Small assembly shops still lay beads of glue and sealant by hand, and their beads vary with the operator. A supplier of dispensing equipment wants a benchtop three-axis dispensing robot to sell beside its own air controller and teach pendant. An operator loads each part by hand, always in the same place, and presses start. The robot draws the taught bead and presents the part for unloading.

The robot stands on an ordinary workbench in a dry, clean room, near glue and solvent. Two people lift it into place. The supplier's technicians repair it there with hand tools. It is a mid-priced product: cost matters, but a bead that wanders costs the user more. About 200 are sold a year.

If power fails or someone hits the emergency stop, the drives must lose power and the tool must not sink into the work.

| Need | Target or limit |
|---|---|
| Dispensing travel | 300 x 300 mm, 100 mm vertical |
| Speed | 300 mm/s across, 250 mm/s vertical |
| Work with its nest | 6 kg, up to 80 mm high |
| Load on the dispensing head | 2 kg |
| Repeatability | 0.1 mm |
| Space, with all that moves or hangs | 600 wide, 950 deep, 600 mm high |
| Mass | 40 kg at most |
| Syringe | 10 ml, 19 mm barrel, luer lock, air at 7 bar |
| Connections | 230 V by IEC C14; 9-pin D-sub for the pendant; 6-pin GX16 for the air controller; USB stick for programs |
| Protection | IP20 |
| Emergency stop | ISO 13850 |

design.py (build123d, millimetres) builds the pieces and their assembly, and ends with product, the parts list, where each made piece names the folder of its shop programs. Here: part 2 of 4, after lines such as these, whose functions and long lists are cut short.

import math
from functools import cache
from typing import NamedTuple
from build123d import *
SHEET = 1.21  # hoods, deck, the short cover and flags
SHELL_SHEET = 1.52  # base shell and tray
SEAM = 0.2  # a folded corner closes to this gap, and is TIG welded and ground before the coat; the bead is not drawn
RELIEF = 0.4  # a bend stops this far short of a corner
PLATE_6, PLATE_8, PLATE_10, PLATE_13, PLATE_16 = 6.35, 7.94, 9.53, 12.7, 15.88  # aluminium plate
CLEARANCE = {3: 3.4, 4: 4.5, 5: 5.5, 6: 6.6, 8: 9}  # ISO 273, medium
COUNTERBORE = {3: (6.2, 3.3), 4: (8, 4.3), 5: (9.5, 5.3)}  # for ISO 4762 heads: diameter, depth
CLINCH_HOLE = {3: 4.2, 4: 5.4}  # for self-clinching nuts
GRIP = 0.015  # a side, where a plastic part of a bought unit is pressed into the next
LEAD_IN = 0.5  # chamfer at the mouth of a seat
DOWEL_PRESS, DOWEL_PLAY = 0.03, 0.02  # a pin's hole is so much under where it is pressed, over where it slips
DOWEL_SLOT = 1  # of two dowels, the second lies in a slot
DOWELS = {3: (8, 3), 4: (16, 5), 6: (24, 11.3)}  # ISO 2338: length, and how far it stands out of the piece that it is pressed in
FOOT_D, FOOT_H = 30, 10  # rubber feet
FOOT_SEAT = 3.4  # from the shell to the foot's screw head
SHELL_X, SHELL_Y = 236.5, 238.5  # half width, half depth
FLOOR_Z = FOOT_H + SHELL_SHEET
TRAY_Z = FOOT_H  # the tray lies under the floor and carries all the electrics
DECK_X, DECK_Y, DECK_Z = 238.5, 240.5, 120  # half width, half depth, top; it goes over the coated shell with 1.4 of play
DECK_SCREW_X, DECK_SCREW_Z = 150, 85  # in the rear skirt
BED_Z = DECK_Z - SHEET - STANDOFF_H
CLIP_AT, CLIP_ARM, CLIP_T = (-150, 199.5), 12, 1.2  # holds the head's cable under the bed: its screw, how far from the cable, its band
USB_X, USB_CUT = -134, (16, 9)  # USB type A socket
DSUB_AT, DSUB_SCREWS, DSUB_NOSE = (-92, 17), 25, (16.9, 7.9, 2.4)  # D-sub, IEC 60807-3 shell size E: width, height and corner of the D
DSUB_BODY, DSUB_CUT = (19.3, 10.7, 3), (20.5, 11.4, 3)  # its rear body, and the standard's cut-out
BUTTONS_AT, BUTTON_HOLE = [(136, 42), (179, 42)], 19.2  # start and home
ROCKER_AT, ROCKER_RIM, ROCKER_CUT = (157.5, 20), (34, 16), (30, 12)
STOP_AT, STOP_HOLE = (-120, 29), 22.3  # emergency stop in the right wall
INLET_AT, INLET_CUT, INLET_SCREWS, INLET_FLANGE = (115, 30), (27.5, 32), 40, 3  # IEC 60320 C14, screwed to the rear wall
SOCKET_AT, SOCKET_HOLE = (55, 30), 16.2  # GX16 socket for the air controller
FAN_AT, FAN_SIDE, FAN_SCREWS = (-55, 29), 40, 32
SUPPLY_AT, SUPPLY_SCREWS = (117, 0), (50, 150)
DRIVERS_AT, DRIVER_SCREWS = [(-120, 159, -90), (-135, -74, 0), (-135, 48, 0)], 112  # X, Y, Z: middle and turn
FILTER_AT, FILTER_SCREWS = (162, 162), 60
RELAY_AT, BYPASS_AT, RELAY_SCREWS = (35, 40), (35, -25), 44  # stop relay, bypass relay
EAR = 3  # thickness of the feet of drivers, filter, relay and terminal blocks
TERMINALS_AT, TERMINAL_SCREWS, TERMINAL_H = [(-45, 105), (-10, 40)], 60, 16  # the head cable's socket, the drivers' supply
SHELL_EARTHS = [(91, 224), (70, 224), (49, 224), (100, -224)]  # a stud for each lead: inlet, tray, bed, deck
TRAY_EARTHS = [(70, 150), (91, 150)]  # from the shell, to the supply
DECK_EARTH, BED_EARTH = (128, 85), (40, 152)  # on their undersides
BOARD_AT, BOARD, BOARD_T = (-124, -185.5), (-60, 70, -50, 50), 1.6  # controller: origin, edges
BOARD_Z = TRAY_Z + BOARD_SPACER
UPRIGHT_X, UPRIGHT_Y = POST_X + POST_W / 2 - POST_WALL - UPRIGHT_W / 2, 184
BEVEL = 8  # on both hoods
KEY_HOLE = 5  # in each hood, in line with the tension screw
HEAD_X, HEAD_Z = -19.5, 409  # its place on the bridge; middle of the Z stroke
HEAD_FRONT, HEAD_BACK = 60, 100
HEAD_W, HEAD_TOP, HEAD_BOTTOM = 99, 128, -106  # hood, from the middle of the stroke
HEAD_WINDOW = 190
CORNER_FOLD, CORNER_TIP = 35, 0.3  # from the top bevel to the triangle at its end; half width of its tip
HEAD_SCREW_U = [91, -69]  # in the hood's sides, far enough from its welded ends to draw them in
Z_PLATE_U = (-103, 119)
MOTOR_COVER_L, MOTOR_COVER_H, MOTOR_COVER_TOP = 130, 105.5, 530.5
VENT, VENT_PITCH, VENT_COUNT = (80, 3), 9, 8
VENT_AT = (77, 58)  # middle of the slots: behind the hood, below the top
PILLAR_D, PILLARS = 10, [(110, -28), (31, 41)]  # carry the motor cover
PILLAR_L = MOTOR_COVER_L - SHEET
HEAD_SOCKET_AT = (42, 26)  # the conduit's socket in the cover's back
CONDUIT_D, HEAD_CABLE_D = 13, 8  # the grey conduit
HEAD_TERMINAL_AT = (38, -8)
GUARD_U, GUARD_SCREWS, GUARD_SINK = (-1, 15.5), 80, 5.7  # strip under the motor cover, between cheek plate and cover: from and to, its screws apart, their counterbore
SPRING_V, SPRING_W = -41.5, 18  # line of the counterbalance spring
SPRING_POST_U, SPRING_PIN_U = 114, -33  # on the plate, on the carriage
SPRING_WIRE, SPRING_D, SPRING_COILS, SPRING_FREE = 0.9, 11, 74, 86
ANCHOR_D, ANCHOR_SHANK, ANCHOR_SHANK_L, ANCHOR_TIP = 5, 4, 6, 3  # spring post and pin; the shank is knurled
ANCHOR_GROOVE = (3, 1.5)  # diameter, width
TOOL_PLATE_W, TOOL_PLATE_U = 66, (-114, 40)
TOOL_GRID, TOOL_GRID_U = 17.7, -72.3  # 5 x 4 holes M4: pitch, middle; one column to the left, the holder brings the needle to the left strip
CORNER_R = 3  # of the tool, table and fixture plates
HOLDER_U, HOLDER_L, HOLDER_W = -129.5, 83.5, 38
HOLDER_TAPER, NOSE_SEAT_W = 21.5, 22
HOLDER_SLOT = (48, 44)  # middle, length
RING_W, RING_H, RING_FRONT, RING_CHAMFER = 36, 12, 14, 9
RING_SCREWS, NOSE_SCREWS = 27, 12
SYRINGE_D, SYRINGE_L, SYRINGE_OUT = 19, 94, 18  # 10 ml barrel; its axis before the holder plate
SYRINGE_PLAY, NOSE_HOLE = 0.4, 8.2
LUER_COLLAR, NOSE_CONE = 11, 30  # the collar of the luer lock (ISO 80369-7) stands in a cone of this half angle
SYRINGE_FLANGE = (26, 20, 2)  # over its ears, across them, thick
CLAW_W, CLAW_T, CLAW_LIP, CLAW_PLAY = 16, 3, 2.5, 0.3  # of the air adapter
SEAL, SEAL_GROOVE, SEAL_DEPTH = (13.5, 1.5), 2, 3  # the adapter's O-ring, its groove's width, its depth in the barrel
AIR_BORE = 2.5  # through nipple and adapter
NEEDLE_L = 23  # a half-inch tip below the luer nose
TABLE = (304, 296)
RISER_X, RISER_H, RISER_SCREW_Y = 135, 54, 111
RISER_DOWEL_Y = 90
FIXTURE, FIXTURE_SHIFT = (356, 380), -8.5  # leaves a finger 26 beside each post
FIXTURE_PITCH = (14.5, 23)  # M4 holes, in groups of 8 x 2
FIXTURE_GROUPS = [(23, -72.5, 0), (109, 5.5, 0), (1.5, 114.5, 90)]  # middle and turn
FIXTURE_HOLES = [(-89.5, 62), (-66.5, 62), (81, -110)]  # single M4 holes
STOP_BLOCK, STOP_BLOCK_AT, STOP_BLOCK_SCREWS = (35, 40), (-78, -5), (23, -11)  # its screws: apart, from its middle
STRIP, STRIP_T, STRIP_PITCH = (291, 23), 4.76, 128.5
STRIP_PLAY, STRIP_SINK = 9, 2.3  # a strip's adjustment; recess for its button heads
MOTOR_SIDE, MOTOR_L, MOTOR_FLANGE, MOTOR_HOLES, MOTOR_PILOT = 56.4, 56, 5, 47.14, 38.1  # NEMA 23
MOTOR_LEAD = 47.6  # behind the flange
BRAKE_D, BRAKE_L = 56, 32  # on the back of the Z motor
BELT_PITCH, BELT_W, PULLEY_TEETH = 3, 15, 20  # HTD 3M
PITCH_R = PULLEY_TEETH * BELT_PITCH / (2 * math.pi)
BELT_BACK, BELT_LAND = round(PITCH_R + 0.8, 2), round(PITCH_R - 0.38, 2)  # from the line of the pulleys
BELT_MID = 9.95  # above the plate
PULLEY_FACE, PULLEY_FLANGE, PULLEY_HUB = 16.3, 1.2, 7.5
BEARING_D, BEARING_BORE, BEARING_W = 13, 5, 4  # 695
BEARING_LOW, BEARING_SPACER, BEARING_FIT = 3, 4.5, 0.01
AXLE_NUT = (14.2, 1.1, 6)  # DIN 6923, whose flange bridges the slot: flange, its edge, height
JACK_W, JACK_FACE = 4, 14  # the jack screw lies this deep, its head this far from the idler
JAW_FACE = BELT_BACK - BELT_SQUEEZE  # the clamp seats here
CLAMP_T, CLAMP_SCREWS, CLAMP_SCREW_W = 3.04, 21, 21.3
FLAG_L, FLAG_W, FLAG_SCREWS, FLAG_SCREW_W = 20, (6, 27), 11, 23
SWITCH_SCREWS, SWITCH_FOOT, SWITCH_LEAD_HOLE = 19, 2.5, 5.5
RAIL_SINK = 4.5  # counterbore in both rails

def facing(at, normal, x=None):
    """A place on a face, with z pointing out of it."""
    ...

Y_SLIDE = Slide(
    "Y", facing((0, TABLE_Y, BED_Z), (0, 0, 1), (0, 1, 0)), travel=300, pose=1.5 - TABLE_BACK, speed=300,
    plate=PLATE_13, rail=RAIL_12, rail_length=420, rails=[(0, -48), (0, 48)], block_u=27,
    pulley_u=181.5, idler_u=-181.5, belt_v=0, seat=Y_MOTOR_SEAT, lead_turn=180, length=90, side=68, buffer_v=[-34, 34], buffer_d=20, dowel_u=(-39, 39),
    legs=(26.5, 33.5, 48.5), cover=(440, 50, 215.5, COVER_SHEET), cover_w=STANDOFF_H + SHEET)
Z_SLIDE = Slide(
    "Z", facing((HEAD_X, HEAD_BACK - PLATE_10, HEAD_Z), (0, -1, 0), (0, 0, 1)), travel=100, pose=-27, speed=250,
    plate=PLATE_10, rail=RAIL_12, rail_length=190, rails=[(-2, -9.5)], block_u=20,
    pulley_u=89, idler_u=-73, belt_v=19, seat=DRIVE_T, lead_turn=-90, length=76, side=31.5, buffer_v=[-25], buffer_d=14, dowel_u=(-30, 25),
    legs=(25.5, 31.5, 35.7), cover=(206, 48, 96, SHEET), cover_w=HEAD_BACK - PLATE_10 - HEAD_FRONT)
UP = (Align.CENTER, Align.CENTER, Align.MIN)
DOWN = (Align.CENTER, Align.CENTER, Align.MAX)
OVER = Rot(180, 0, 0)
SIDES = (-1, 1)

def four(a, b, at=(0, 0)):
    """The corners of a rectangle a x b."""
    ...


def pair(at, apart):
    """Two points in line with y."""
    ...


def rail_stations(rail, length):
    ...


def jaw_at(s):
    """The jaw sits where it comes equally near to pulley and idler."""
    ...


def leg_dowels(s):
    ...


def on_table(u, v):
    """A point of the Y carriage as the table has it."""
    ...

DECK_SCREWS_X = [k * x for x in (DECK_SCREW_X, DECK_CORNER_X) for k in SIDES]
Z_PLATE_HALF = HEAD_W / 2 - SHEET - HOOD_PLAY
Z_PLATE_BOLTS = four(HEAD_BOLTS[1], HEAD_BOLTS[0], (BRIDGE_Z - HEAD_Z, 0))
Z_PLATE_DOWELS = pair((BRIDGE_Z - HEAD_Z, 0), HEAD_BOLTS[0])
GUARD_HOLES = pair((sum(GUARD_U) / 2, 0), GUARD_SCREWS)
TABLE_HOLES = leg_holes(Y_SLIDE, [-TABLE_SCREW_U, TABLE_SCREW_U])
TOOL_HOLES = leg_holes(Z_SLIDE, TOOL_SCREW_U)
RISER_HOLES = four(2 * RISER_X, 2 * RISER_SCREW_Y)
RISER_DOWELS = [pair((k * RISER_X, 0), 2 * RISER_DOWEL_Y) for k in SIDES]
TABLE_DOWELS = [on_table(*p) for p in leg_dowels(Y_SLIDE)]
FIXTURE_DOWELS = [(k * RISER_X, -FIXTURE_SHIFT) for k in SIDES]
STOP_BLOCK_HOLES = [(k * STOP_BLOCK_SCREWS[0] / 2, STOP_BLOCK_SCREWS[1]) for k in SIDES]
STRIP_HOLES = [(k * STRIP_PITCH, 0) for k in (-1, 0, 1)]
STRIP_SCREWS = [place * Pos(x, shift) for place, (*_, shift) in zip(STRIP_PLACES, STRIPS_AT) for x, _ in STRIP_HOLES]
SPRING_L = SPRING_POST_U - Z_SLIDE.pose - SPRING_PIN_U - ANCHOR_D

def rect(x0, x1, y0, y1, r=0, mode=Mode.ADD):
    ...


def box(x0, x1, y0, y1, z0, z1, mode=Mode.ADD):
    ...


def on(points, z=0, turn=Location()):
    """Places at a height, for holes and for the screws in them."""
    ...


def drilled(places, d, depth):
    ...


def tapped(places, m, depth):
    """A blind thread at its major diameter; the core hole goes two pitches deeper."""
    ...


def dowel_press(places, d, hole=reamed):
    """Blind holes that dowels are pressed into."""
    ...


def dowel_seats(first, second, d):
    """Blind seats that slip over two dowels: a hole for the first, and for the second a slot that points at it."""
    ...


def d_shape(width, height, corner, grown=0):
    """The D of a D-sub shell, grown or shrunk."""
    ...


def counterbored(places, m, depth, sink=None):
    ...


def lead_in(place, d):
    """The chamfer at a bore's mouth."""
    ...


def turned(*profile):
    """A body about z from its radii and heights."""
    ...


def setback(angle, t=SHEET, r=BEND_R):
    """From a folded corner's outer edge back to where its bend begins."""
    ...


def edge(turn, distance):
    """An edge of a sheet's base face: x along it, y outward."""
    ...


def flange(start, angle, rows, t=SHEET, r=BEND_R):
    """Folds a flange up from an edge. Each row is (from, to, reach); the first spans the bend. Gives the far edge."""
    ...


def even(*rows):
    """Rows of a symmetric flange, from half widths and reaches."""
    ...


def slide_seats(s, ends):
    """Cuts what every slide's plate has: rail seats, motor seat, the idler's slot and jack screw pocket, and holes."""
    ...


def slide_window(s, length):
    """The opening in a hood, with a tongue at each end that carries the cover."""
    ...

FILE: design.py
def make_z_plate():
    with BuildPart() as plate:
        box(*Z_PLATE_U, -Z_PLATE_HALF, Z_PLATE_HALF, -PLATE_10, 0)
        slide_seats(Z_SLIDE, Z_PLATE_U)
        drilled(on(Z_PLATE_BOLTS + PILLARS), CLEARANCE[4], PLATE_10)
        drilled(on(Z_PLATE_DOWELS[:1]), 4 + DOWEL_PLAY, PLATE_10)
        with BuildSketch(), Locations(Z_PLATE_DOWELS[1]):  # the second dowel only keeps the plate upright
            SlotCenterToCenter(DOWEL_SLOT, 4 + DOWEL_PLAY, rotation=90)
        extrude(amount=-PLATE_10, mode=Mode.SUBTRACT)
        drilled(on([(SPRING_POST_U, SPRING_V)]), 4 - DOWEL_PRESS, PLATE_10)
        drilled(on(pair(HEAD_TERMINAL_AT, TERMINAL_SCREWS)), 3, PLATE_10)
        tapped(on(GUARD_HOLES, -PLATE_10, OVER), 3, 6)
        tapped([facing((u, k * Z_PLATE_HALF, -PLATE_10 / 2), (0, k, 0)) for u in HEAD_SCREW_U for k in SIDES], 3, 6)
    return plate.part


def make_guard_strip():
    """Keeps fingers out of the gap between Z plate and bridge, which leads up into the motor cover. Drawn on the Z plate's back"""
    with BuildPart() as strip:
        box(*GUARD_U, -Z_PLATE_HALF, Z_PLATE_HALF, 0, PLATE_13)
        counterbored(on(GUARD_HOLES, PLATE_13), 3, PLATE_13, GUARD_SINK)
    return strip.part


def make_head_hood():
    """Drawn face down: x is up the head, z to its rear. At each top corner three bevels meet in a small triangle."""
    square, half = setback(90), setback(45)
    side, top, low = HEAD_W / 2 - BEVEL - half, HEAD_TOP - BEVEL - half, HEAD_BOTTOM + square
    slope, depth = BEVEL * math.sqrt(2) - 2 * half, HEAD_BACK - HEAD_FRONT - BEVEL - half
    end, inside, fold = HEAD_BOTTOM + SHEET + SEAM, HEAD_W / 2 - BEVEL, setback(CORNER_FOLD)
    short = SHEET * math.tan(math.radians(CORNER_FOLD / 2)) + SEAM / 2  # each side of a welded seam ends so far from the sharp edge
    facet, over = BEVEL / math.sqrt(2) - (fold + 2 * short) / math.sqrt(3), half - short
    with BuildPart() as hood:
        box(low, top, -side, side, 0, SHEET)
        for turn, way in ((0, 1), (180, -1)):
            bend, strip, wall = [sorted((way * a, way * b)) for a, b in ((low + RELIEF, top - RELIEF), (end, top + over), (end, top))]
            bevel = flange(edge(turn, side), 45, [(*bend, 0), (*strip, 0), (*strip, slope)])
            flange(bevel, 45, [(*wall, 0), (*wall, depth)])
        bevel = flange(edge(-90, top), 45, even((side - RELIEF, 0), (inside - fold, 0), (inside - fold, slope)))
        roof = flange(bevel, 45, even((side - RELIEF, 0), (side, 0), (side, depth)))
        for turn, way in ((90, 1), (-90, -1)):
            flange(bevel * Pos(0, -slope / 2) * edge(turn, inside - fold), CORNER_FOLD,
                   even((slope / 2 - RELIEF, 0), (facet, 0), (CORNER_TIP, (facet - CORNER_TIP) * math.sqrt(3))))
            strip = sorted((way * depth / 2, -way * (depth / 2 + over)))
            flange(roof * Pos(0, -depth / 2) * edge(turn, side), 45, [(-depth / 2, depth / 2, 0), (*strip, 0), (*strip, slope + half)])
        flange(edge(90, -low), 90, even((side - RELIEF, 0), (inside + square, 0), (HEAD_W / 2, BEVEL - square), (HEAD_W / 2, HEAD_BACK - HEAD_FRONT - square)))
        slide_window(Z_SLIDE, HEAD_WINDOW)
        drilled([facing((u, k * HEAD_W / 2, Z_SLIDE.cover_w + PLATE_10 / 2), (0, k, 0)) for u in HEAD_SCREW_U for k in SIDES], CLEARANCE[3], SHEET)
        drilled([facing((HEAD_BOTTOM, -Z_SLIDE.belt_v, Z_SLIDE.cover_w + JACK_W), (-1, 0, 0))], KEY_HOLE, SHEET)
    return hood.part


def make_motor_cover():
    """Drawn roof down: y runs to the rear from the Z plate, z down the walls."""
    square = setback(90)
    x, y, wall = HEAD_W / 2 - square, MOTOR_COVER_L - square, MOTOR_COVER_H - square
    inside = MOTOR_COVER_L - SHEET - SEAM
    with BuildPart() as cover:
        box(-x, x, 0, y, 0, SHEET)
        flange(edge(90, x), 90, [(0, y - RELIEF, 0), (0, inside, 0), (0, inside, wall)])
        flange(edge(-90, x), 90, [(RELIEF - y, 0, 0), (-inside, 0, 0), (-inside, 0, wall)])
        flange(edge(0, y), 90, even((x - RELIEF, 0), (HEAD_W / 2, 0), (HEAD_W / 2, wall)))
        with BuildSketch(Plane.YZ):
            with Locations(VENT_AT), GridLocations(0, VENT_PITCH, 1, VENT_COUNT):
                SlotOverall(*VENT)
        extrude(amount=HEAD_W / 2, both=True, mode=Mode.SUBTRACT)
        for holes, d in ((PILLARS, CLEARANCE[4]), ([HEAD_SOCKET_AT], SOCKET_HOLE)):
            drilled([facing((v, MOTOR_COVER_L, MOTOR_COVER_TOP - HEAD_Z - u), (0, 1, 0)) for u, v in holes], d, SHEET)
    return cover.part


PILLAR_THREAD, PILLAR_CHAMFER = 9, 0.5


def make_cover_pillar():
    with BuildPart() as pillar:
        Cylinder(PILLAR_D / 2, PILLAR_L, align=UP)
        chamfer(pillar.edges().filter_by(GeomType.CIRCLE), PILLAR_CHAMFER)
        tapped([Pos(0, 0, PILLAR_L), OVER], 4, PILLAR_THREAD)
    return pillar.part


def anchor_profile(height):
    """A pin with a pressed shank, and a groove for the spring's hook at that height."""
    r, shank, root, half, top = ANCHOR_D / 2, ANCHOR_SHANK / 2, ANCHOR_GROOVE[0] / 2, ANCHOR_GROOVE[1] / 2, height + ANCHOR_TIP
    return [(0, -ANCHOR_SHANK_L), (shank - 0.3, -ANCHOR_SHANK_L), (shank, 0.6 - ANCHOR_SHANK_L), (shank, 0), (r, 0), (r, height - half),
            (root, height - half), (root, height + half), (r, height + half), (r, top - 0.3), (r - 0.3, top), (0, top)]


SPRING_PIN_H = -SPRING_V - Z_SLIDE.side


def make_spring_post():
    with BuildPart() as post:
        turned(*anchor_profile(SPRING_W))
    return post.part


def make_spring_pin():
    with BuildPart() as pin:
        turned(*anchor_profile(SPRING_PIN_H))
    return pin.part


def make_balance_spring():
    """Carries the bare tool slide at mid-stroke: with its initial tension 2 to 11 N over the stroke, 850 MPa at most in its hooks. They lie in the pins' grooves and are not drawn"""
    with BuildPart() as spring:
        Cylinder(SPRING_D / 2, SPRING_L, align=UP)
        Hole(SPRING_D / 2 - SPRING_WIRE)
    return spring.part


def make_tool_plate():
    with BuildPart() as plate:
        with BuildSketch():
            rect(*TOOL_PLATE_U, -TOOL_PLATE_W / 2, TOOL_PLATE_W / 2, CORNER_R)
            with Locations((TOOL_GRID_U, 0)), GridLocations(TOOL_GRID, TOOL_GRID, 5, 4):
                Circle(2, mode=Mode.SUBTRACT)  # M4
        extrude(amount=PLATE_6)
        counterbored(on(TOOL_HOLES, PLATE_6), 3, PLATE_6)
        dowel_seats(*on(leg_dowels(Z_SLIDE), 0, OVER), 3)
    return plate.part


def make_holder_plate():
    """Its slots set the needle's height; a spanner reaches its hexagon screws from the side, behind the barrel. The origin is its lower end."""
    with BuildPart() as plate:
        with BuildSketch():
            Polygon((0, 0), (0, -NOSE_SEAT_W / 2), (HOLDER_TAPER, -HOLDER_W / 2), (HOLDER_L, -HOLDER_W / 2), (HOLDER_L, 0), align=None)
            mirror(about=Plane.XZ)
            with Locations(*pair((HOLDER_SLOT[0], 0), TOOL_GRID)):
                SlotOverall(HOLDER_SLOT[1], CLEARANCE[4], mode=Mode.SUBTRACT)
        extrude(amount=PLATE_6)
        counterbored(on(pair((HOLDER_L - RING_H / 2, 0), RING_SCREWS), 0, OVER), 3, PLATE_6)
        drilled(on(pair((PLATE_6 / 2, 0), NOSE_SCREWS), PLATE_6), CLEARANCE[3], PLATE_6)
    return plate.part


def make_syringe_ring():
    """The thumb screw presses the barrel against the far side of the bore; the origin is on the barrel's axis."""
    with BuildPart() as ring:
        with BuildSketch() as outline:
            rect(-RING_W / 2, RING_W / 2, -RING_FRONT, SYRINGE_OUT)
            chamfer(outline.vertices().group_by(Axis.Y)[0], RING_CHAMFER)
            with Locations((SYRINGE_PLAY / 2, 0)):
                Circle((SYRINGE_D + SYRINGE_PLAY) / 2, mode=Mode.SUBTRACT)
        extrude(amount=RING_H)
        lead_in(Pos(SYRINGE_PLAY / 2, 0, RING_H), SYRINGE_D + SYRINGE_PLAY)
        drilled([facing((RING_W / 2, 0, RING_H / 2), (1, 0, 0))], 4, RING_W / 2)
        tapped([facing((k * RING_SCREWS / 2, SYRINGE_OUT, RING_H / 2), (0, 1, 0)) for k in SIDES], 3, 6.5)
    return ring.part


NOSE_SLOPE = math.tan(math.radians(NOSE_CONE))
NOSE_MOUTH = LUER_COLLAR + 2 * (PLATE_10 - PLATE_6) * NOSE_SLOPE
NOSE_DEPTH = (NOSE_MOUTH - NOSE_HOLE) / 2 / NOSE_SLOPE


def make_nose_seat():
    """Its cone leads the needle in and centres the luer collar, whatever its size, so that a new needle comes to the same place."""
    with BuildPart() as seat:
        with BuildSketch():
            Circle(NOSE_SEAT_W / 2)
            rect(-NOSE_SEAT_W / 2, NOSE_SEAT_W / 2, 0, SYRINGE_OUT)
            Circle(NOSE_HOLE / 2, mode=Mode.SUBTRACT)
        extrude(amount=PLATE_10)
        with Locations((0, 0, PLATE_10)):
            Cone(NOSE_HOLE / 2, NOSE_MOUTH / 2, NOSE_DEPTH, align=DOWN, mode=Mode.SUBTRACT)
        tapped([facing((k * NOSE_SCREWS / 2, SYRINGE_OUT, PLATE_6 / 2), (0, 1, 0)) for k in SIDES], 3, 7)
    return seat.part


# ---- Table and fixture

def make_table_plate():
    with BuildPart() as plate:
        with BuildSketch():
            RectangleRounded(*TABLE, CORNER_R)
        extrude(amount=PLATE_10)
        counterbored(on([on_table(*p) for p in TABLE_HOLES], PLATE_10), 4, PLATE_10)
        counterbored(on(RISER_HOLES, 0, OVER), 5, PLATE_10)
        dowel_seats(*on(TABLE_DOWELS, 0, OVER), 3)
        for seats in RISER_DOWELS:
            dowel_seats(*on(seats, PLATE_10), 4)
    return plate.part


def make_riser():
    with BuildPart() as riser:
        Box(PLATE_16, TABLE[1], RISER_H, align=UP)
        holes = pair((0, 0), 2 * RISER_SCREW_Y)
        tapped(on(holes, RISER_H) + on(holes, 0, OVER), 5, 14)
        dowel_press([Pos(0, 0, RISER_H), *on(pair((0, 0), 2 * RISER_DOWEL_Y), 0, OVER)], 4)
    return riser.part


def make_fixture_plate():
    with BuildPart() as plate:
        with BuildSketch():
            RectangleRounded(*FIXTURE, CORNER_R)
            with Locations(*[Pos(x, y) * Rot(0, 0, turn) for x, y, turn in FIXTURE_GROUPS]), GridLocations(*FIXTURE_PITCH, 8, 2):
                Circle(2, mode=Mode.SUBTRACT)  # M4
            with Locations(STOP_BLOCK_AT), Locations(*STOP_BLOCK_HOLES):
                Circle(2, mode=Mode.SUBTRACT)
            with Locations(*STRIP_SCREWS, *FIXTURE_HOLES):
                Circle(2, mode=Mode.SUBTRACT)
        extrude(amount=PLATE_10)
        counterbored(on([(x, y - FIXTURE_SHIFT) for x, y in RISER_HOLES], PLATE_10), 5, PLATE_10)
        dowel_seats(*on(FIXTURE_DOWELS, 0, OVER), 4)
    return plate.part


def make_locating_strip():
    with BuildPart() as strip:
        with BuildSketch():
            Rectangle(*STRIP)
            with Locations(*STRIP_HOLES):
                SlotCenterToCenter(STRIP_PLAY, CLEARANCE[4], rotation=90, mode=Mode.SUBTRACT)
        extrude(amount=STRIP_T)
        with BuildSketch(Plane.XY.offset(STRIP_T)):
            with Locations(*STRIP_HOLES):
                SlotCenterToCenter(STRIP_PLAY, COUNTERBORE[4][0], rotation=90)
        extrude(amount=-STRIP_SINK, mode=Mode.SUBTRACT)
    return strip.part


def make_stop_block():
    with BuildPart() as block:
        Box(*STOP_BLOCK, PLATE_6, align=UP)
        drilled(on(STOP_BLOCK_HOLES, PLATE_6), CLEARANCE[4], PLATE_6)
    return block.part


# ---- Bought: guides and drives

def rail_section(rail, play=0):
    w, n, h = rail.size / 2 + play, rail.waist / 2 + play, rail.height
    with BuildSketch(Plane.YZ) as section:
        Polygon((0, -play), (w, -play), (w, 0.45 * h), (n, 0.58 * h), (n, 0.68 * h), (w, 0.8 * h), (w, h + play), (0, h + play), align=None)
        mirror(about=Plane.YZ)
    return section.sketch


def make_rail(s):
    with BuildPart() as rail:
        extrude(rail_section(s.rail), s.rail_length / 2, both=True)
        holes = on([(u, 0) for u in rail_stations(s.rail, s.rail_length)], s.rail.height)
        drilled(holes, 3.5, s.rail.height)
        drilled(holes, 6, RAIL_SINK)
    return rail.part


def make_block(rail):
    length, width, steel = rail.block
    with BuildPart() as block:
        box(-steel / 2, steel / 2, -width / 2, width / 2, rail.gap, rail.top)
        box(-length / 2, length / 2, 0.4 - width / 2, width / 2 - 0.4, rail.gap, rail.top - 0.5)  # end caps with wipers
        extrude(rail_section(rail, 0.15), length / 2, both=True, mode=Mode.SUBTRACT)
        drilled(on(four(*rail.holes[:2]), rail.top), 3, rail.holes[2])
    return block.part


def motor_length(top, length, relieved=True):
    """A length of the motor's square body, with room in its corners for screw heads."""
    with BuildSketch(Plane.XY.offset(top)) as section:
        Rectangle(MOTOR_SIDE, MOTOR_SIDE)
        chamfer(section.vertices(), 4)
        if relieved:
            with PolarLocations(MOTOR_HOLES / math.sqrt(2) + 5, 4, 45):
                SlotCenterToCenter(10, 9.6, mode=Mode.SUBTRACT)
    extrude(section.sketch, -length)


def make_motor_caps():
    with BuildPart() as caps:
        motor_length(0, MOTOR_FLANGE, False)
        Cylinder(MOTOR_PILOT / 2, 1.6, align=UP)
        drilled(on([(0, 0)], 1.6), 8.2, MOTOR_FLANGE + 0.6)
        drilled(on(four(MOTOR_HOLES, MOTOR_HOLES)), 5.1, MOTOR_FLANGE)
        motor_length(14 - MOTOR_L, 14)
        with Locations((0, -MOTOR_SIDE / 2, -MOTOR_LEAD)):
            Box(7.5, 4, 5.5, mode=Mode.SUBTRACT)  # for the leads' socket
    return caps.part


def make_motor_socket():
    with BuildPart() as socket:
        box(-3.75 - GRIP, 3.75 + GRIP, -MOTOR_SIDE / 2 - 1, 2 - MOTOR_SIDE / 2, -MOTOR_LEAD - 2.75, 2.75 - MOTOR_LEAD)
    return socket.part


def make_motor_stator():
    with BuildPart() as stator:
        motor_length(-MOTOR_FLANGE, MOTOR_L - MOTOR_FLANGE - 14)
    return stator.part


def make_motor_brake():
    """Springs close it and 24 V opens it; its lead leaves on the side of the motor's socket."""
    with BuildPart() as brake:
        with Locations((0, 0, -MOTOR_L)):
            Cylinder(BRAKE_D / 2, BRAKE_L, align=DOWN)
        chamfer(brake.edges().sort_by(Axis.Z)[0], 1)
    return brake.part


def make_motor_shaft():
    with BuildPart() as shaft:
        turned((0, -3.8), (4, -3.8), (4, 20.5), (3.5, 21), (0, 21))
        box(-4, 4, 3.5, 4, 3, 21, Mode.SUBTRACT)  # the flat
    return shaft.part


def toothed_rim():
    """Twenty HTD 3M teeth between two flanges, about the middle of the belt."""
    with BuildSketch() as teeth:
        Circle(BELT_LAND)
        with PolarLocations(BELT_LAND - 0.2, PULLEY_TEETH, 180 / PULLEY_TEETH):
            Circle(1.1, mode=Mode.SUBTRACT)
    extrude(teeth.sketch, PULLEY_FACE / 2, both=True)
    with Locations(*[(0, 0, k * (PULLEY_FACE + PULLEY_FLANGE) / 2) for k in SIDES]):
        Cylinder(11.5, PULLEY_FLANGE)


PULLEY_END = PULLEY_FACE / 2 + PULLEY_FLANGE
HUB_MIDDLE = -PULLEY_END - PULLEY_HUB / 2


def set_screws(height):
    """On the shaft's flat, and on its round."""
    return [facing((0, 6.5, height), (0, 1, 0)), facing((7, 0, height), (1, 0, 0))]


def make_pulley():
    with BuildPart() as pulley:
        toothed_rim()
        with Locations((0, 0, -PULLEY_END)):
            Cylinder(7, PULLEY_HUB, align=DOWN)
        Hole(4)
        drilled([place * Pos(0, 0, 1) for place in set_screws(HUB_MIDDLE)], 3, 6)
    return pulley.part


def make_y_pulley():
    """It has no hub, and so sits close to the motor; its set screws lie under the roots of its teeth."""
    with BuildPart() as pulley:
        toothed_rim()
        Hole(4)
        drilled([place * Pos(0, 0, 3) for place in set_screws(0)], 3, 8)
    return pulley.part


def make_idler():
    shoulder = BEARING_LOW + BEARING_W + BEARING_SPACER / 2 - BELT_MID
    with BuildPart() as idler:
        toothed_rim()
        Hole(BEARING_D / 2 - 1)
        drilled([Pos(0, 0, PULLEY_END)], BEARING_D - BEARING_FIT, PULLEY_END - shoulder - BEARING_SPACER / 2)
        drilled([Pos(0, 0, -PULLEY_END) * OVER], BEARING_D - BEARING_FIT, PULLEY_END + shoulder - BEARING_SPACER / 2)
    return idler.part


@cache
def make_ring(outside, bore, height):
    """Washers, spacers, buffers and the rings of bearings."""
    with BuildPart() as ring:
        Cylinder(outside / 2, height, align=UP)
        Hole(bore / 2)
    return ring.part


def belt_length(s):
    return round(2 * (s.pulley_u - s.idler_u)) + PULLEY_TEETH * BELT_PITCH


@cache
def make_belt(length):
    """An endless belt round the idler at the origin and the pulley along x."""
    turn = PULLEY_TEETH * BELT_PITCH / 2
    run = length / 2 - turn

    def point(along, r):
        lap, along = divmod(along, run + turn)
        angle = max(along - run, 0) / PITCH_R
        x, y = min(along, run) - run / 2 + r * math.sin(angle), r * math.cos(angle)
        return (run / 2 - x, -y) if lap else (run / 2 + x, y)

    tooth = [(-1.1, 0), (-0.35, 1.15), (0.35, 1.15), (1.1, 0)]
    with BuildPart() as belt:
        with BuildSketch():
            with Locations((run / 2, 0)):
                SlotCenterToCenter(run, 2 * BELT_BACK)
            Polygon(*[point((k + 0.5) * BELT_PITCH + u, BELT_LAND - depth) for k in range(length // BELT_PITCH) for u, depth in tooth], align=None, mode=Mode.SUBTRACT)
        extrude(amount=BELT_W / 2, both=True)
    return belt.part


def make_home_switch():
    with BuildPart() as switch:
        with BuildSketch():
            SlotOverall(SWITCH_SCREWS + 7, 7)
            with GridLocations(SWITCH_SCREWS, 0, 2, 1):
                Circle(1.6, mode=Mode.SUBTRACT)
        extrude(amount=SWITCH_FOOT)
        Box(6.5, 12, 11, align=UP)
        box(-4, 4, -1.75, 1.75, 4.5, 11, Mode.SUBTRACT)  # the flag breaks the beam here
    return switch.part


# ---- Bought: the syringe set, with its origin under the luer nose

def make_syringe_barrel():
    r = SYRINGE_D / 2
    with BuildPart() as barrel:
        turned((1, 0), (2, 0), (2, 7), (3.5, 7), (3.5, -1), (LUER_COLLAR / 2 - NOSE_SLOPE, -1), (LUER_COLLAR / 2, 0), (LUER_COLLAR / 2, 10),
               (r, 13), (r, SYRINGE_L), (r - 1.5, SYRINGE_L), (r - 1.5, 15), (1, 10))
        with BuildSketch(Plane.XY.offset(SYRINGE_L)):
            SlotOverall(*SYRINGE_FLANGE[:2], rotation=90)
            Circle(r - 1.5, mode=Mode.SUBTRACT)
        extrude(amount=-SYRINGE_FLANGE[2])
    return barrel.part


def make_syringe_piston():
    r = SYRINGE_D / 2 - 1.5 + GRIP
    with BuildPart() as piston:
        turned((0, 62), (r, 67), (r, 78), (r - 1, 78), (r - 1, 68), (0, 64))
    return piston.part

def make_air_adapter():
    """A quarter turn brings its two claws under the ears of the barrel's flange; at 7 bar each bears 70 N on 25 mm2."""
    ears, across, thick = SYRINGE_FLANGE
    plug, post, under = SYRINGE_D / 2 - 1.6, ears / 2 + CLAW_PLAY, SYRINGE_L - thick
    seal, root = SYRINGE_L - SEAL_DEPTH, SEAL[0] / 2 + GRIP
    with BuildPart() as adapter:
        with BuildSketch(Plane.XY.offset(SYRINGE_L + 5)):
            SlotOverall(31, 22)
        extrude(amount=3.5)
        fillet(adapter.edges().group_by(Axis.Z)[-1], 1.5)
        turned((0, SYRINGE_L - 6), (plug, SYRINGE_L - 6), (plug, seal - SEAL_GROOVE / 2), (root, seal - SEAL_GROOVE / 2),
               (root, seal + SEAL_GROOVE / 2), (plug, seal + SEAL_GROOVE / 2), (plug, SYRINGE_L), (10.5, SYRINGE_L),
               (10.5, SYRINGE_L + 8.5), (6, SYRINGE_L + 10), (4, SYRINGE_L + 21), (0, SYRINGE_L + 21))
        with BuildSketch(Plane.YZ) as claws:
            rect(-post - CLAW_T, post + CLAW_T, under - CLAW_LIP, SYRINGE_L + 5.5, 1.5)
            rect(-post, post, under, SYRINGE_L, mode=Mode.SUBTRACT)
            rect(-across / 2 - CLAW_PLAY, across / 2 + CLAW_PLAY, under - CLAW_LIP, under, mode=Mode.SUBTRACT)
        extrude(claws.sketch, CLAW_W / 2, both=True)
        with Locations((0, 0, SYRINGE_L + 8)), PolarLocations(0, 2, angular_range=180):
            Box(13, 2, 9, align=UP)  # ribs
        drilled([Pos(0, 0, SYRINGE_L + 21)], AIR_BORE, SYRINGE_L)
        drilled([Pos(0, 0, SYRINGE_L + 21)], 5, 5)
    return adapter.part


def make_adapter_seal():
    with BuildPart() as seal:
        with Locations((0, 0, SYRINGE_L - SEAL_DEPTH)):
            Torus(sum(SEAL) / 2, SEAL[1] / 2)
    return seal.part


def make_air_nipple():
    with BuildPart() as nipple:
        with Locations((0, 0, SYRINGE_L + 21)):
            Cylinder(4.2, 5, align=UP)
            Cylinder(3.4, 16, align=UP)
            Cylinder(2.5 + GRIP, 5, align=DOWN)
        with Locations((0, 0, SYRINGE_L + 31)):
            Cone(4, 3.4, 3, align=UP)
        drilled([Pos(0, 0, SYRINGE_L + 37)], AIR_BORE, SYRINGE_L)
    return nipple.part


def make_needle():
    with BuildPart() as needle:
        turned((0.3, -NEEDLE_L), (0.45, -NEEDLE_L), (0.45, -11), (1.5, -11), (3, -7), (3.5, 0), (3.5, 6), (2 - GRIP, 6), (2 - GRIP, 0), (0.3, -8))
    return needle.part


def make_thumb_screw():
    with BuildPart() as screw:
        Cylinder(6, 4.5, align=UP)
        with PolarLocations(6.3, 12):
            Cylinder(0.8, 4.5, align=UP, mode=Mode.SUBTRACT)
        Cylinder(2, 10, align=DOWN)
    return screw.part


# ---- Bought: panel parts, with their origin on the panel and z pointing out of the machine

def make_button_body():
    with BuildPart() as body:
        turned((0, -30), (8.5, -30), (8.5, -16), (9.5, -16), (9.5, 0), (11, 0), (11, 1.2), (10.2, 2), (7.35, 2), (7.35, -3.1), (0, -3.1))
        with Locations((0, 0, -30)), GridLocations(4.75, 0, 3, 1):
            Box(0.5, 2.8, 7, align=DOWN)  # solder tabs
    return body.part


def make_button_cap():
    with BuildPart() as cap:
        with Locations((0, 0, -0.5)):
            Cylinder(7.25, 5.5, align=UP)
        fillet(cap.edges().sort_by(Axis.Z)[-1], 1)
    return cap.part


ROCKER_TABS, ROCKER_DEPTH, ROCKER_TILT = 14, 26, 8
ROCKER_STEPS = [(1.8, 0.6), (2.4, 0.9), (3, 1.2)]  # of its snaps: behind the rim, beyond the cut-out; the painted panel is 1.66


def make_rocker_housing():
    end, side = ROCKER_CUT[0] / 2, ROCKER_CUT[1] / 2
    with BuildPart() as housing:
        with BuildSketch():
            RectangleRounded(*ROCKER_RIM, 1)
        extrude(amount=2)
        chamfer(housing.faces().sort_by(Axis.Z)[-1].edges(), 0.5)
        box(0.15 - end, end - 0.15, 0.15 - side, side - 0.15, 8 - ROCKER_DEPTH, 0)
        with BuildSketch(Plane.XZ):  # stepped snaps: the first step that is clear of the panel catches
            for behind, beyond in ROCKER_STEPS:
                Polygon((end - 0.2, -behind), (end - 0.2, -12), (end + beyond, -behind), align=None)
            mirror(about=Plane.YZ)
        extrude(amount=2.5, both=True)
        box(1.15 - end, end - 1.15, 0.85 - side, side - 0.85, -6, 2, Mode.SUBTRACT)
        with Locations(Pos(0, 0, 1) * Rot(90, 0, 0)):
            Cylinder(0.65, 2 * side - 0.8, mode=Mode.SUBTRACT)
        with Locations((0, 0, -ROCKER_DEPTH)), GridLocations(ROCKER_TABS, 0, 2, 1):
            Box(0.8, 6.3, 8, align=UP)
    return housing.part


def make_rocker():
    """About its pivot, level."""
    r, side = ROCKER_CUT[0] / 2 - 1.3, ROCKER_CUT[1] / 2 - 1
    with BuildPart() as rocker:
        with BuildSketch(Plane.XZ):
            Circle(r)
            Polygon((0, 1.5), (r, 3.4), (r, -2), (-r, -2), (-r, 3.4), align=None, mode=Mode.INTERSECT)
        extrude(amount=side, both=True)
        Cylinder(0.6, 2 * side + 1.1, rotation=(90, 0, 0))
    return rocker.part


def make_stop_body():
    with BuildPart() as body:
        turned((0, -13), (11, -13), (11, 0), (14.75, 0), (14.75, 10), (13.75, 11), (9.15, 11), (9.15, 5), (0, 5))
    return body.part


def make_stop_head():
    with BuildPart() as head:
        with Locations((0, 0, 20)):
            Cylinder(20, 19, align=UP)
        fillet(head.edges().sort_by(Axis.Z)[-1], 9.5)
        with Locations((0, 0, 10.2)):
            Cylinder(9, 10, align=UP)
    return head.part


STOP_DEPTH, STOP_CONTACTS = 47, (38, 10)  # behind the panel; length and spacing of the two blocks


def make_stop_contacts():
    with BuildPart() as contacts:
        with BuildSketch(Plane.XY.offset(-13)):
            RectangleRounded(29.5, 29.5, 2)
        extrude(amount=-6)
        with Locations((0, 0, -19)), GridLocations(0, STOP_CONTACTS[1], 1, 2):
            Box(STOP_CONTACTS[0], STOP_CONTACTS[1] - 0.3, STOP_DEPTH - 19, align=DOWN)
        drilled(on(four(STOP_CONTACTS[0] - 10, STOP_CONTACTS[1]), -STOP_DEPTH, OVER), 6.5, 1)  # terminal screws
    return contacts.part


INLET_PINS, INLET_DEPTH = {"L": (-7, 3), "N": (7, 3), "PE": (0, 7)}, 32


def make_mains_inlet():
    with BuildPart() as inlet:
        with BuildSketch():
            RectangleRounded(31, 36, 2)
            SlotCenterToCenter(INLET_SCREWS, 10)
        extrude(amount=INLET_FLANGE)
        with Locations((0, 0, INLET_FLANGE)), GridLocations(INLET_SCREWS, 0, 2, 1):
            CounterSinkHole(CLEARANCE[3] / 2, SUNK_HEAD[0] / 2, counter_sink_angle=90)
        with BuildSketch():
            RectangleRounded(INLET_CUT[0] - 0.4, INLET_CUT[1] - 0.4, 2.3)
        extrude(amount=8 - INLET_DEPTH)
        with BuildSketch(Plane.XY.offset(INLET_FLANGE)):
            Polygon((-12.3, -3.3), (12.3, -3.3), (12.3, 8.3), (7.3, 13.3), (-7.3, 13.3), (-12.3, 8.3), align=None)
        extrude(amount=-16.5, mode=Mode.SUBTRACT)
        with Locations(*on(INLET_PINS.values(), -14)):
            Box(2, 4, 15.5, align=UP)
        with Locations(*on(INLET_PINS.values(), -INLET_DEPTH)):
            Box(0.8, 6.3, 8, align=UP)
        with BuildSketch(Plane.XY.offset(INLET_FLANGE)):  # fuse drawer
            rect(-12, 12, -14.2, -6.2)
            rect(-11.5, 11.5, -13.7, -6.7, mode=Mode.SUBTRACT)
        extrude(amount=-1.5, mode=Mode.SUBTRACT)
    return inlet.part


SOCKET_DEPTH, SOCKET_MOUTH, SOCKET_BORE, SOCKET_PIN_R = 12, 11.5, 13.2, 3.8
PLUG_COLLAR, PLUG_RING, PLUG_SLEEVE = (14.8, 1.5), (18.5, 5, 14.5), (17, 38, 50)  # diameter and length, or from and to


def contacts(count):
    """One in the middle of a round connector, and the others about it."""
    return [Location(), *[Rot(0, 0, (k + 0.5) * 360 / (count - 1)) * Pos(0, SOCKET_PIN_R) for k in range(count - 1)]]


def round_socket(count):
    """Goes in from behind; the origin lies on the panel's back."""
    bore = SOCKET_BORE / 2
    with BuildPart() as socket:
        turned((0, -7.5), (8, -7.5), (8, -2.5), (9.5, -2.5), (9.5, 0), (8, 0), (8, SOCKET_MOUTH - 0.4), (7.6, SOCKET_MOUTH), (bore, SOCKET_MOUTH), (bore, 1), (0, 1))
        with Locations((0, 0, -SOCKET_DEPTH)), Locations(*contacts(count)):
            Cylinder(0.5, SOCKET_DEPTH + SOCKET_MOUTH - 2, align=UP)
        box(-1.1, 1.1, 6, 7.2, 1, SOCKET_MOUTH, Mode.SUBTRACT)  # keyway
    return socket.part


def make_air_socket():
    return round_socket(6)


def make_conduit_socket():
    return round_socket(9)


def make_conduit_plug():
    """Its back shell grips the conduit and, inside that, the cable; the origin is its socket's."""
    (collar, collar_l), (sleeve, seat, end), r = PLUG_COLLAR, PLUG_SLEEVE, SOCKET_BORE / 2 - 0.1
    with BuildPart() as plug:
        turned((0, 1.5), (r - LEAD_IN, 1.5), (r, 1.5 + LEAD_IN), (r, SOCKET_MOUTH), (collar / 2, SOCKET_MOUTH), (collar / 2, SOCKET_MOUTH + collar_l),
               (r, SOCKET_MOUTH + collar_l), (r, 17), (7.5, 17), (7.5, seat - 4), (sleeve / 2, seat - 3), (sleeve / 2, end), (0, end))
        box(-1, 1, 6, 7, 2, SOCKET_MOUTH)  # key
        drilled([Pos(0, 0, end)], CONDUIT_D + 0.2, end - seat)
        drilled([place * Pos(0, 0, 1.5) * OVER for place in contacts(9)], 1.05, SOCKET_MOUTH - 3)
    return plug.part


def make_coupling_ring():
    """Screws onto the socket and draws the plug's collar down on it."""
    (d, start, end), lip = PLUG_RING, SOCKET_MOUTH + PLUG_COLLAR[1]
    with BuildPart() as ring:
        turned((8, start), (d / 2, start), (d / 2, end - 0.5), (d / 2 - 0.5, end), (SOCKET_BORE / 2, end), (SOCKET_BORE / 2, lip), (8, lip))
        with Locations((0, 0, start)), PolarLocations(d / 2 + 0.5, 12):
            Cylinder(0.8, end - start, align=UP, mode=Mode.SUBTRACT)  # flutes
    return ring.part


def make_dsub_shell():
    with BuildPart() as shell:
        with BuildSketch():
            RectangleRounded(30.8, 12.5, 1.2)
            with GridLocations(DSUB_SCREWS, 0, 2, 1):
                Circle(1.55, mode=Mode.SUBTRACT)
        extrude(amount=0.9)
        extrude(d_shape(*DSUB_NOSE), 6, dir=(0, 0, 1))
        extrude(d_shape(*DSUB_NOSE, -0.4), 6, dir=(0, 0, 1), mode=Mode.SUBTRACT)
    return shell.part


DSUB_PINS, DSUB_DEPTH = [(2.77 * k, 1.42) for k in range(-2, 3)] + [(2.77 * (k + 0.5), -1.42) for k in range(-2, 2)], 9


def make_dsub_insert():
    with BuildPart() as insert:
        extrude(d_shape(*DSUB_NOSE, GRIP - 0.4), 6.8, dir=(0, 0, 1))
        extrude(d_shape(*DSUB_BODY), 4.5, dir=(0, 0, -1))
        drilled(on(DSUB_PINS, 6.8), 1.2, 5)
        with Locations(*on(DSUB_PINS, -DSUB_DEPTH)):
            Cylinder(0.7, DSUB_DEPTH - 4, align=UP)  # solder cups
    return insert.part


def make_usb_shell():
    """The origin lies on the board, under the mouth; it faces -y."""
    with BuildPart() as shell:
        box(-7, 7, 0, 14, 0, 7)
        box(-6.25, 6.25, 0, 13.5, 0.95, 6.05, Mode.SUBTRACT)
    return shell.part


def make_usb_insert():
    with BuildPart() as insert:
        box(-6.25 - GRIP, 6.25 + GRIP, 9, 13.5, 0.95, 6.05)
        box(-5.5, 5.5, 0.5, 9, 3.6, 5.4)
    return insert.part


def make_fan_frame():
    """It blows towards -z, through its struts."""
    with BuildPart() as frame:
        with BuildSketch():
            RectangleRounded(FAN_SIDE, FAN_SIDE, 3.4)
            Circle(18.7, mode=Mode.SUBTRACT)
            with Locations(*four(FAN_SCREWS, FAN_SCREWS)):
                Circle(1.75, mode=Mode.SUBTRACT)
        extrude(amount=10)
        Cylinder(10.5, 2, align=UP)
        with PolarLocations(14.5, 3, 90):
            Box(10, 3.8, 2, align=UP)
    return frame.part


def make_fan_rotor():
    with BuildPart() as rotor:
        with Locations((0, 0, 2.4)):
            Cylinder(10.5, 7.1, align=UP)
        with Locations((0, 0, 6)), PolarLocations(13.5, 7):
            Box(8, 9.5, 0.7, rotation=(38, 0, 0))
    return rotor.part


CLIP_BORE, CLIP_W = HEAD_CABLE_D, 10


def make_cable_clip():
    """A P-clip, about its screw; the cable runs along y."""
    r = CLIP_BORE / 2
    with BuildPart() as clip:
        with BuildSketch(Plane.XZ):
            with Locations((-CLIP_ARM, r + CLIP_T)):
                Circle(r + CLIP_T)
                rect(0, CLIP_ARM + CLIP_W / 2, -r - CLIP_T, CLIP_T - r)
                Circle(r, mode=Mode.SUBTRACT)
        extrude(amount=CLIP_W / 2, both=True)
        Hole(2.2)
    return clip.part


def make_foot():
    with BuildPart() as foot:
        turned((2.65, 0), (FOOT_D / 2, 0), (FOOT_D / 2 - 1.8, 1 - FOOT_H), (FOOT_D / 2 - 2.8, -FOOT_H), (5.5, -FOOT_H), (5.5, -FOOT_SEAT),
               (6.3, -FOOT_SEAT), (6.3, 1 - FOOT_SEAT), (2.65, 1 - FOOT_SEAT))
    return foot.part


# ---- Bought: units on the tray, with their origin in the middle of their base

SUPPLY, SUPPLY_STEP = (115, 215, 30), 17
SUPPLY_POLES = {name: 49.75 - 9.5 * k for k, name in enumerate(["L", "N", "PE", "-1", "-2", "-3", "+1", "+2", "+3"])}


def make_power_supply():
    x, y, h = SUPPLY[0] / 2, SUPPLY[1] / 2, SUPPLY[2]
    with BuildPart() as supply:
        box(-x, x, -y, y - SUPPLY_STEP, 0, h)
        box(-x, x, -y, y, 0, 1.5)
        with Locations((0, -SUPPLY_STEP / 2, h)), GridLocations(48, 12, 2, 15):
            Box(40, 4, 1, align=DOWN, mode=Mode.SUBTRACT)  # vents
        drilled(on(four(*SUPPLY_SCREWS), 0, OVER), 4, 4)
    return supply.part


def make_supply_terminals():
    y, h = SUPPLY[1] / 2, SUPPLY[2]
    with BuildPart() as strip:
        box(SUPPLY_POLES["+3"] - 5.5, SUPPLY_POLES["L"] + 5.5, y - SUPPLY_STEP, y - 2, 1.5, h - 5)
        with Locations(*[(pole, y - SUPPLY_STEP / 2 + 1, h - 13) for pole in SUPPLY_POLES.values()]):
            Box(8, SUPPLY_STEP - 2, 8, align=UP, mode=Mode.SUBTRACT)
            Cylinder(3.3, 2.5, align=UP)  # terminal screws
    return strip.part


def eared(width, length, height, screws, m):
    """A box that stands on two screwed feet, one at each end."""
    with BuildSketch() as feet:
        RectangleRounded(min(width, 20), screws + 2 * m + 1, 2)
        with Locations(*pair((0, 0), screws)):
            Circle(CLEARANCE[m] / 2, mode=Mode.SUBTRACT)
    extrude(feet.sketch, EAR)
    Box(width, length, height, align=UP)


DRIVER, DRIVER_PLUG, DRIVER_PLUG_Z = (75.5, 102, 34), 12, 22
DRIVER_SIGNALS, DRIVER_ALARM, DRIVER_POWER, DRIVER_MOTOR = -32, -13, 17, 31  # along its side


def make_driver():
    with BuildPart() as driver:
        eared(*DRIVER, DRIVER_SCREWS, 4)
        with Locations((-DRIVER[0] / 2, 0, DRIVER[2] / 2)), GridLocations(0, 7, 1, 14):
            Box(24, 4, DRIVER[2], mode=Mode.SUBTRACT)  # cooling fins
    return driver.part


def make_driver_plugs():
    with BuildPart() as plugs:
        box(DRIVER[0] / 2, DRIVER[0] / 2 + 1, -45, 45, DRIVER_PLUG_Z - 7, DRIVER_PLUG_Z + 7)
        for middle, pitch, poles in ((DRIVER_SIGNALS, 3.81, 6), (DRIVER_ALARM, 3.81, 2), (27, 5.08, 6)):
            half = (poles / 2 + 0.1) * pitch
            box(DRIVER[0] / 2, DRIVER[0] / 2 + DRIVER_PLUG, middle - half, middle + half, DRIVER_PLUG_Z - 6, DRIVER_PLUG_Z + 7)
            drilled(on([(DRIVER[0] / 2 + 7.5, middle + (k - (poles - 1) / 2) * pitch) for k in range(poles)], DRIVER_PLUG_Z + 7), 2.8, 2)
    return plugs.part


FILTER, FILTER_TABS, FILTER_TAB_Z = (40, 48, 28), (20, 66), 18.5


def make_mains_filter():
    with BuildPart() as unit:
        eared(*FILTER, FILTER_SCREWS, 4)
    return unit.part


def make_filter_terminals():
    """Two tabs in an insulator, at one end of the can."""
    with BuildPart() as terminals:
        box(-16, 16, FILTER[1] / 2, FILTER[1] / 2 + 2, FILTER_TAB_Z - 6, FILTER_TAB_Z + 6)
        for k in SIDES:
            box(k * FILTER_TABS[0] / 2 - 0.4, k * FILTER_TABS[0] / 2 + 0.4, FILTER[1] / 2, FILTER_TABS[1] / 2, FILTER_TAB_Z - 3.15, FILTER_TAB_Z + 3.15)
    return terminals.part


RELAY, RELAY_TABS, RELAY_TOP = (28, 32, 26), (14, 16), 34


def make_relay():
    with BuildPart() as relay:
        eared(*RELAY, RELAY_SCREWS, 4)
        with Locations(*four(*RELAY_TABS)):
            Box(0.8, 6.3, RELAY_TOP, align=UP)
    return relay.part


TERMINAL, TERMINAL_ROW, POLE_PITCH = (20, 52), 5, 5  # each pole has an entry in both rows
POLES = [(n - 4.5) * POLE_PITCH for n in range(10)]
PLUS_POLES, MINUS_POLES, LIMITER_POLES = POLES[5:9], POLES[1:5], POLES[8:]  # each comb joins four; the limiter leads from the last pole to the plus comb
COMB_PIN, LIMITER_LEAD, PIN_DEPTH = 1.6, 1, 8
PLUG, PLUG_SEAT, PLUG_KEY = (7, 49, 14), 3, (1, 3, 12)  # the head cable's plug; its key: high, wide, from the middle


def entries(rows, height):
    drilled(on([(k * TERMINAL_ROW, pole) for k in rows for pole in POLES], height), 3.6, 2)


def make_terminal_block():
    with BuildPart() as block:
        eared(*TERMINAL, TERMINAL_H, TERMINAL_SCREWS, 3)
        entries(SIDES, TERMINAL_H)
        drilled(on([(0, pole) for pole in POLES], TERMINAL_H), COMB_PIN - 2 * GRIP, PIN_DEPTH)
        drilled(on([(TERMINAL_ROW, pole) for pole in LIMITER_POLES], TERMINAL_H), LIMITER_LEAD - 2 * GRIP, PIN_DEPTH)
    return block.part


def make_jumper_comb():
    with BuildPart() as comb:
        Box(2.6, len(PLUS_POLES) * POLE_PITCH - 1, 4, align=UP)
        with GridLocations(0, POLE_PITCH, 1, len(PLUS_POLES)):
            Cylinder(COMB_PIN / 2, PIN_DEPTH - 1, align=DOWN)
    return comb.part


def make_inrush_limiter():
    """A disc that stands clear of the block on its two leads."""
    with BuildPart() as limiter:
        with Locations((0, 0, 15.5)):
            Cylinder(7.5, 5, rotation=(0, 90, 0))
        fillet(limiter.edges().filter_by(GeomType.CIRCLE), 1.5)
        with Locations((0, 0, -PIN_DEPTH)), GridLocations(0, POLE_PITCH, 1, 2):
            Cylinder(LIMITER_LEAD / 2, PIN_DEPTH + 12, align=UP)
    return limiter.part


def plug_body(grown, mode=Mode.ADD):
    (wide, long, high), (key_h, key_w, key_at) = PLUG, PLUG_KEY
    with BuildSketch(Plane.XY.offset(PLUG_SEAT)) as section:
        with Locations((-TERMINAL_ROW, 0)):
            Rectangle(wide + 2 * grown, long + 2 * grown)
            rect(0, wide / 2 + key_h + grown, key_at - key_w / 2 - grown, key_at + key_w / 2 + grown)
    extrude(section.sketch, high, mode=mode)


def make_cable_socket():
    """The fixed leads go into one row, and the head cable's keyed plug takes the other."""
    with BuildPart() as socket:
        eared(*TERMINAL, TERMINAL_H, TERMINAL_SCREWS, 3)
        entries([1], TERMINAL_H)
        box(-TERMINAL[0], 0, -TERMINAL[1], TERMINAL[1], TERMINAL_H / 2, TERMINAL_H, Mode.SUBTRACT)
        plug_body(-GRIP, Mode.SUBTRACT)
    return socket.part


def make_cable_plug():
    with BuildPart() as plug:
        plug_body(0)
        entries([-1], PLUG_SEAT + PLUG[2])
    return plug.part


RING_TERMINAL_T, RING_TERMINAL_L = 0.8, 12
WASHER_T, WELD_FLANGE = 0.8, 1  # of the serrated washers; of the weld stud


def make_ring_terminal():
    with BuildPart() as terminal:
        with BuildSketch():
            Circle(4.25)
            rect(0, RING_TERMINAL_L - 4, -1.7, 1.7)
            Circle(2.15, mode=Mode.SUBTRACT)
        extrude(amount=RING_TERMINAL_T)
        with BuildSketch(Plane.YZ.offset(RING_TERMINAL_L)):
            with Locations((0, 2.1)):
                Circle(2)
                Circle(1.2, mode=Mode.SUBTRACT)
        extrude(amount=-5)
    return terminal.part


# ---- Bought: fasteners; a screw's origin is under its head, its shank along -z

CAP_HEAD = {3: (5.5, 2.5), 4: (7, 3), 5: (8.5, 4), 6: (10, 5), 8: (13, 6)}  # ISO 4762: head, key
PAN_HEAD = {3: (5.6, 2.4), 4: (8, 3.1)}  # ISO 7045: head, height
BUTTON_HEAD = {3: (5.7, 1.65, 2), 4: (7.6, 2.2, 2.5)}  # ISO 7380: head, height, key
SUNK_HEAD, HEXAGON_HEAD = (6.72, 1.86, 2), (7, 2.8)  # ISO 10642 M3: head, height, key; ISO 4017 M4: flats, height


def shank(m, length):
    return [(0, -length), (0.38 * m, -length), (m / 2, 0.12 * m - length), (m / 2, 0)]


def hexagon(flats, low, high, mode=Mode.ADD):
    with BuildSketch(Plane.XY.offset(low)) as section:
        RegularPolygon(flats / 2, 6, major_radius=False)
    extrude(section.sketch, high - low, mode=mode)


@cache
def make_cap_screw(m, length):
    head, key = CAP_HEAD[m]
    with BuildPart() as screw:
        turned(*shank(m, length), (head / 2, 0), (head / 2, 0.9 * m), (head / 2 - 0.1 * m, m), (0, m))
        hexagon(key, 0.45 * m, m, Mode.SUBTRACT)
    return screw.part


@cache
def make_pan_screw(m, length):
    head, height = PAN_HEAD[m]
    with BuildPart() as screw:
        Cylinder(head / 2, height, align=UP)
        fillet(screw.edges().sort_by(Axis.Z)[-1], 0.55 * height)
        turned(*shank(m, length), (0, 0))
        with Locations((0, 0, height)), PolarLocations(0, 2, angular_range=180):
            Box(0.9 * m, 0.22 * m, 0.6 * height, align=DOWN, mode=Mode.SUBTRACT)
    return screw.part


@cache
def make_button_screw(m, length):
    head, height, key = BUTTON_HEAD[m]
    with BuildPart() as screw:
        Cylinder(head / 2, height, align=UP)
        fillet(screw.edges().sort_by(Axis.Z)[-1], 0.85 * height)
        turned(*shank(m, length), (0, 0))
        hexagon(key, 0.4 * height, height, Mode.SUBTRACT)
    return screw.part


def make_sunk_screw(length):
    """M3; its origin is the top of its head."""
    head, height, key = SUNK_HEAD
    with BuildPart() as screw:
        turned(*shank(3, length)[:3], (1.5, -height), (head / 2, 0), (0, 0))
        hexagon(key, -1.1, 0, Mode.SUBTRACT)
    return screw.part


def make_hexagon_screw(length):
    with BuildPart() as screw:
        turned(*shank(4, length), (0, 0))
        hexagon(HEXAGON_HEAD[0], 0, HEXAGON_HEAD[1])
    return screw.part


def make_set_screw():
    with BuildPart() as screw:
        turned(*shank(3, 3), (0, 0))
        hexagon(1.5, -1.2, 0, Mode.SUBTRACT)
    return screw.part


@cache
def make_nut(m, flats, height):
    with BuildPart() as nut:
        hexagon(flats, 0, height)
        Hole(m / 2)
    return nut.part


def make_flange_nut():
    across, rim, height = AXLE_NUT
    with BuildPart() as nut:
        turned((0, 0), (across / 2, 0), (across / 2, rim), (4.9, 2 * rim), (0, 2 * rim))
        hexagon(10, rim, height)
        Hole(3)
    return nut.part


@cache
def make_clinch_nut(m):
    body, height = {3: (6.3, 1.5), 4: (7.9, 2)}[m]
    with BuildPart() as nut:
        turned((m / 2, -0.9), (CLINCH_HOLE[m] / 2, -0.9), (CLINCH_HOLE[m] / 2, 0), (body / 2, 0), (body / 2, height), (m / 2, height))
    return nut.part


@cache
def make_pin(d, length):
    """Dowels and the pressed earth studs."""
    with BuildPart() as pin:
        Cylinder(d / 2, length, align=UP)
        chamfer(pin.edges().filter_by(GeomType.CIRCLE), 0.1 * d)
    return pin.part


def make_weld_stud():
    """ISO 13918 PT, M4 x 12."""
    with BuildPart() as stud:
        turned((0, 0), (2.75, 0), (2.75, WELD_FLANGE), (2, WELD_FLANGE), (2, 11.6), (1.6, 12), (0, 12))
    return stud.part


def make_spacer(flats, length, stud=0):
    """A hexagon spacer, M3: tapped at the top, and tapped or with a stud below."""
    with BuildPart() as spacer:
        hexagon(flats, 0, length)
        drilled([Pos(0, 0, length)], 3, min(length - 1, 6))
        if stud:
            turned(*shank(3, stud), (0, 0))
        else:
            drilled([OVER], 3, 6)
    return spacer.part


# ---- Places

def front(x, z):
    return facing((x, -SHELL_Y, FOOT_H + z), (0, -1, 0), (1, 0, 0))


def rear(x, z):
    return facing((x, SHELL_Y, FOOT_H + z), (0, 1, 0), (-1, 0, 0))


def out(distance):
    return Pos(0, 0, distance)


def fixed(s, points, w=0, turn=Location()):
    """Places on a slide's plate."""
    return [s.frame * place for place in on(points, w, turn)]


def carried(s, points, w=0, turn=Location()):
    """Places on a slide's carriage."""
    return [s.frame * Pos(s.pose, 0) * place for place in on(points, w, turn)]


def motor(s):
    return s.frame * Pos(s.pulley_u, s.belt_v, -s.seat) * Rot(0, 0, s.lead_turn)


def pulley(s):
    return motor(s) * out(s.seat + BELT_MID)


def pulley_screws(s):
    return [pulley(s) * place for place in set_screws(0 if s is Y_SLIDE else HUB_MIDDLE)]


def idler(s):
    return s.frame * Pos(s.idler_u, s.belt_v)


def jaw(s):
    return carried(s, [jaw_at(s)])[0]


def clamp(s):
    return jaw(s) * facing((0, JAW_FACE, CLAMP_SCREW_W), (0, 1, 0), (1, 0, 0))


def flag(s):
    return s.frame * facing((s.pose, -s.side, FLAG_SCREW_W), (0, -1, 0), (1, 0, 0))


def dowels(places, d):
    """Dowels that stand out of these places."""
    length, proud = DOWELS[d]
    return [place * out(proud - length) * make_pin(d, length) for place in places]


def spot(place, x=0, y=0, z=0):
    return tuple(round(c, 2) for c in (place * Pos(x, y, z)).position)


def way(place, x, y, z):
    """A direction of that place, in the product's frame."""
    return [round(a - b, 2) for a, b in zip(spot(place, x, y, z), spot(place))]


BEHIND_PANEL = out(-SHELL_SHEET)
BUTTONS = [front(*at) for at in BUTTONS_AT]
ROCKER, DSUB, INLET, SOCKET = front(*ROCKER_AT), front(*DSUB_AT), rear(*INLET_AT), rear(*SOCKET_AT)
STOP = facing((SHELL_X, STOP_AT[0], FOOT_H + STOP_AT[1]), (1, 0, 0), (0, 1, 0))
FAN = rear(*FAN_AT) * BEHIND_PANEL * Rot(0, 180, 0)
USB = Pos(USB_X, -SHELL_Y, BOARD_Z + BOARD_T)
EARTH_STUDS = on(SHELL_EARTHS, FLOOR_Z) + on(TRAY_EARTHS, TRAY_Z)
DECK_STUD, BED_SCREW = Pos(*DECK_EARTH, DECK_Z - SHEET - WELD_FLANGE) * OVER, Pos(*BED_EARTH, BED_Z - PLATE_13) * OVER
EARTHS = [*EARTH_STUDS, DECK_STUD, BED_SCREW]  # each takes one ring terminal
EARTH_RINGS = [place * out(WASHER_T) * Rot(0, 0, turn) for place, turn in zip(EARTHS, (-45, -90, -90, 90, 90, 0, 90, -45))]
EARTH_TOPS = [place * out(WASHER_T + RING_TERMINAL_T) for place in EARTHS]
CLIP = facing((*CLIP_AT, BED_Z - PLATE_13), (0, 0, -1), (0, -1, 0))
DECK_SCREWS = [rear(x, DECK_SCREW_Z) for x in DECK_SCREWS_X]
INLET_HOLES = [INLET * Pos(k * INLET_SCREWS / 2, 0) for k in SIDES]
UPRIGHTS = on([(k * UPRIGHT_X, UPRIGHT_Y) for k in SIDES], BED_Z)
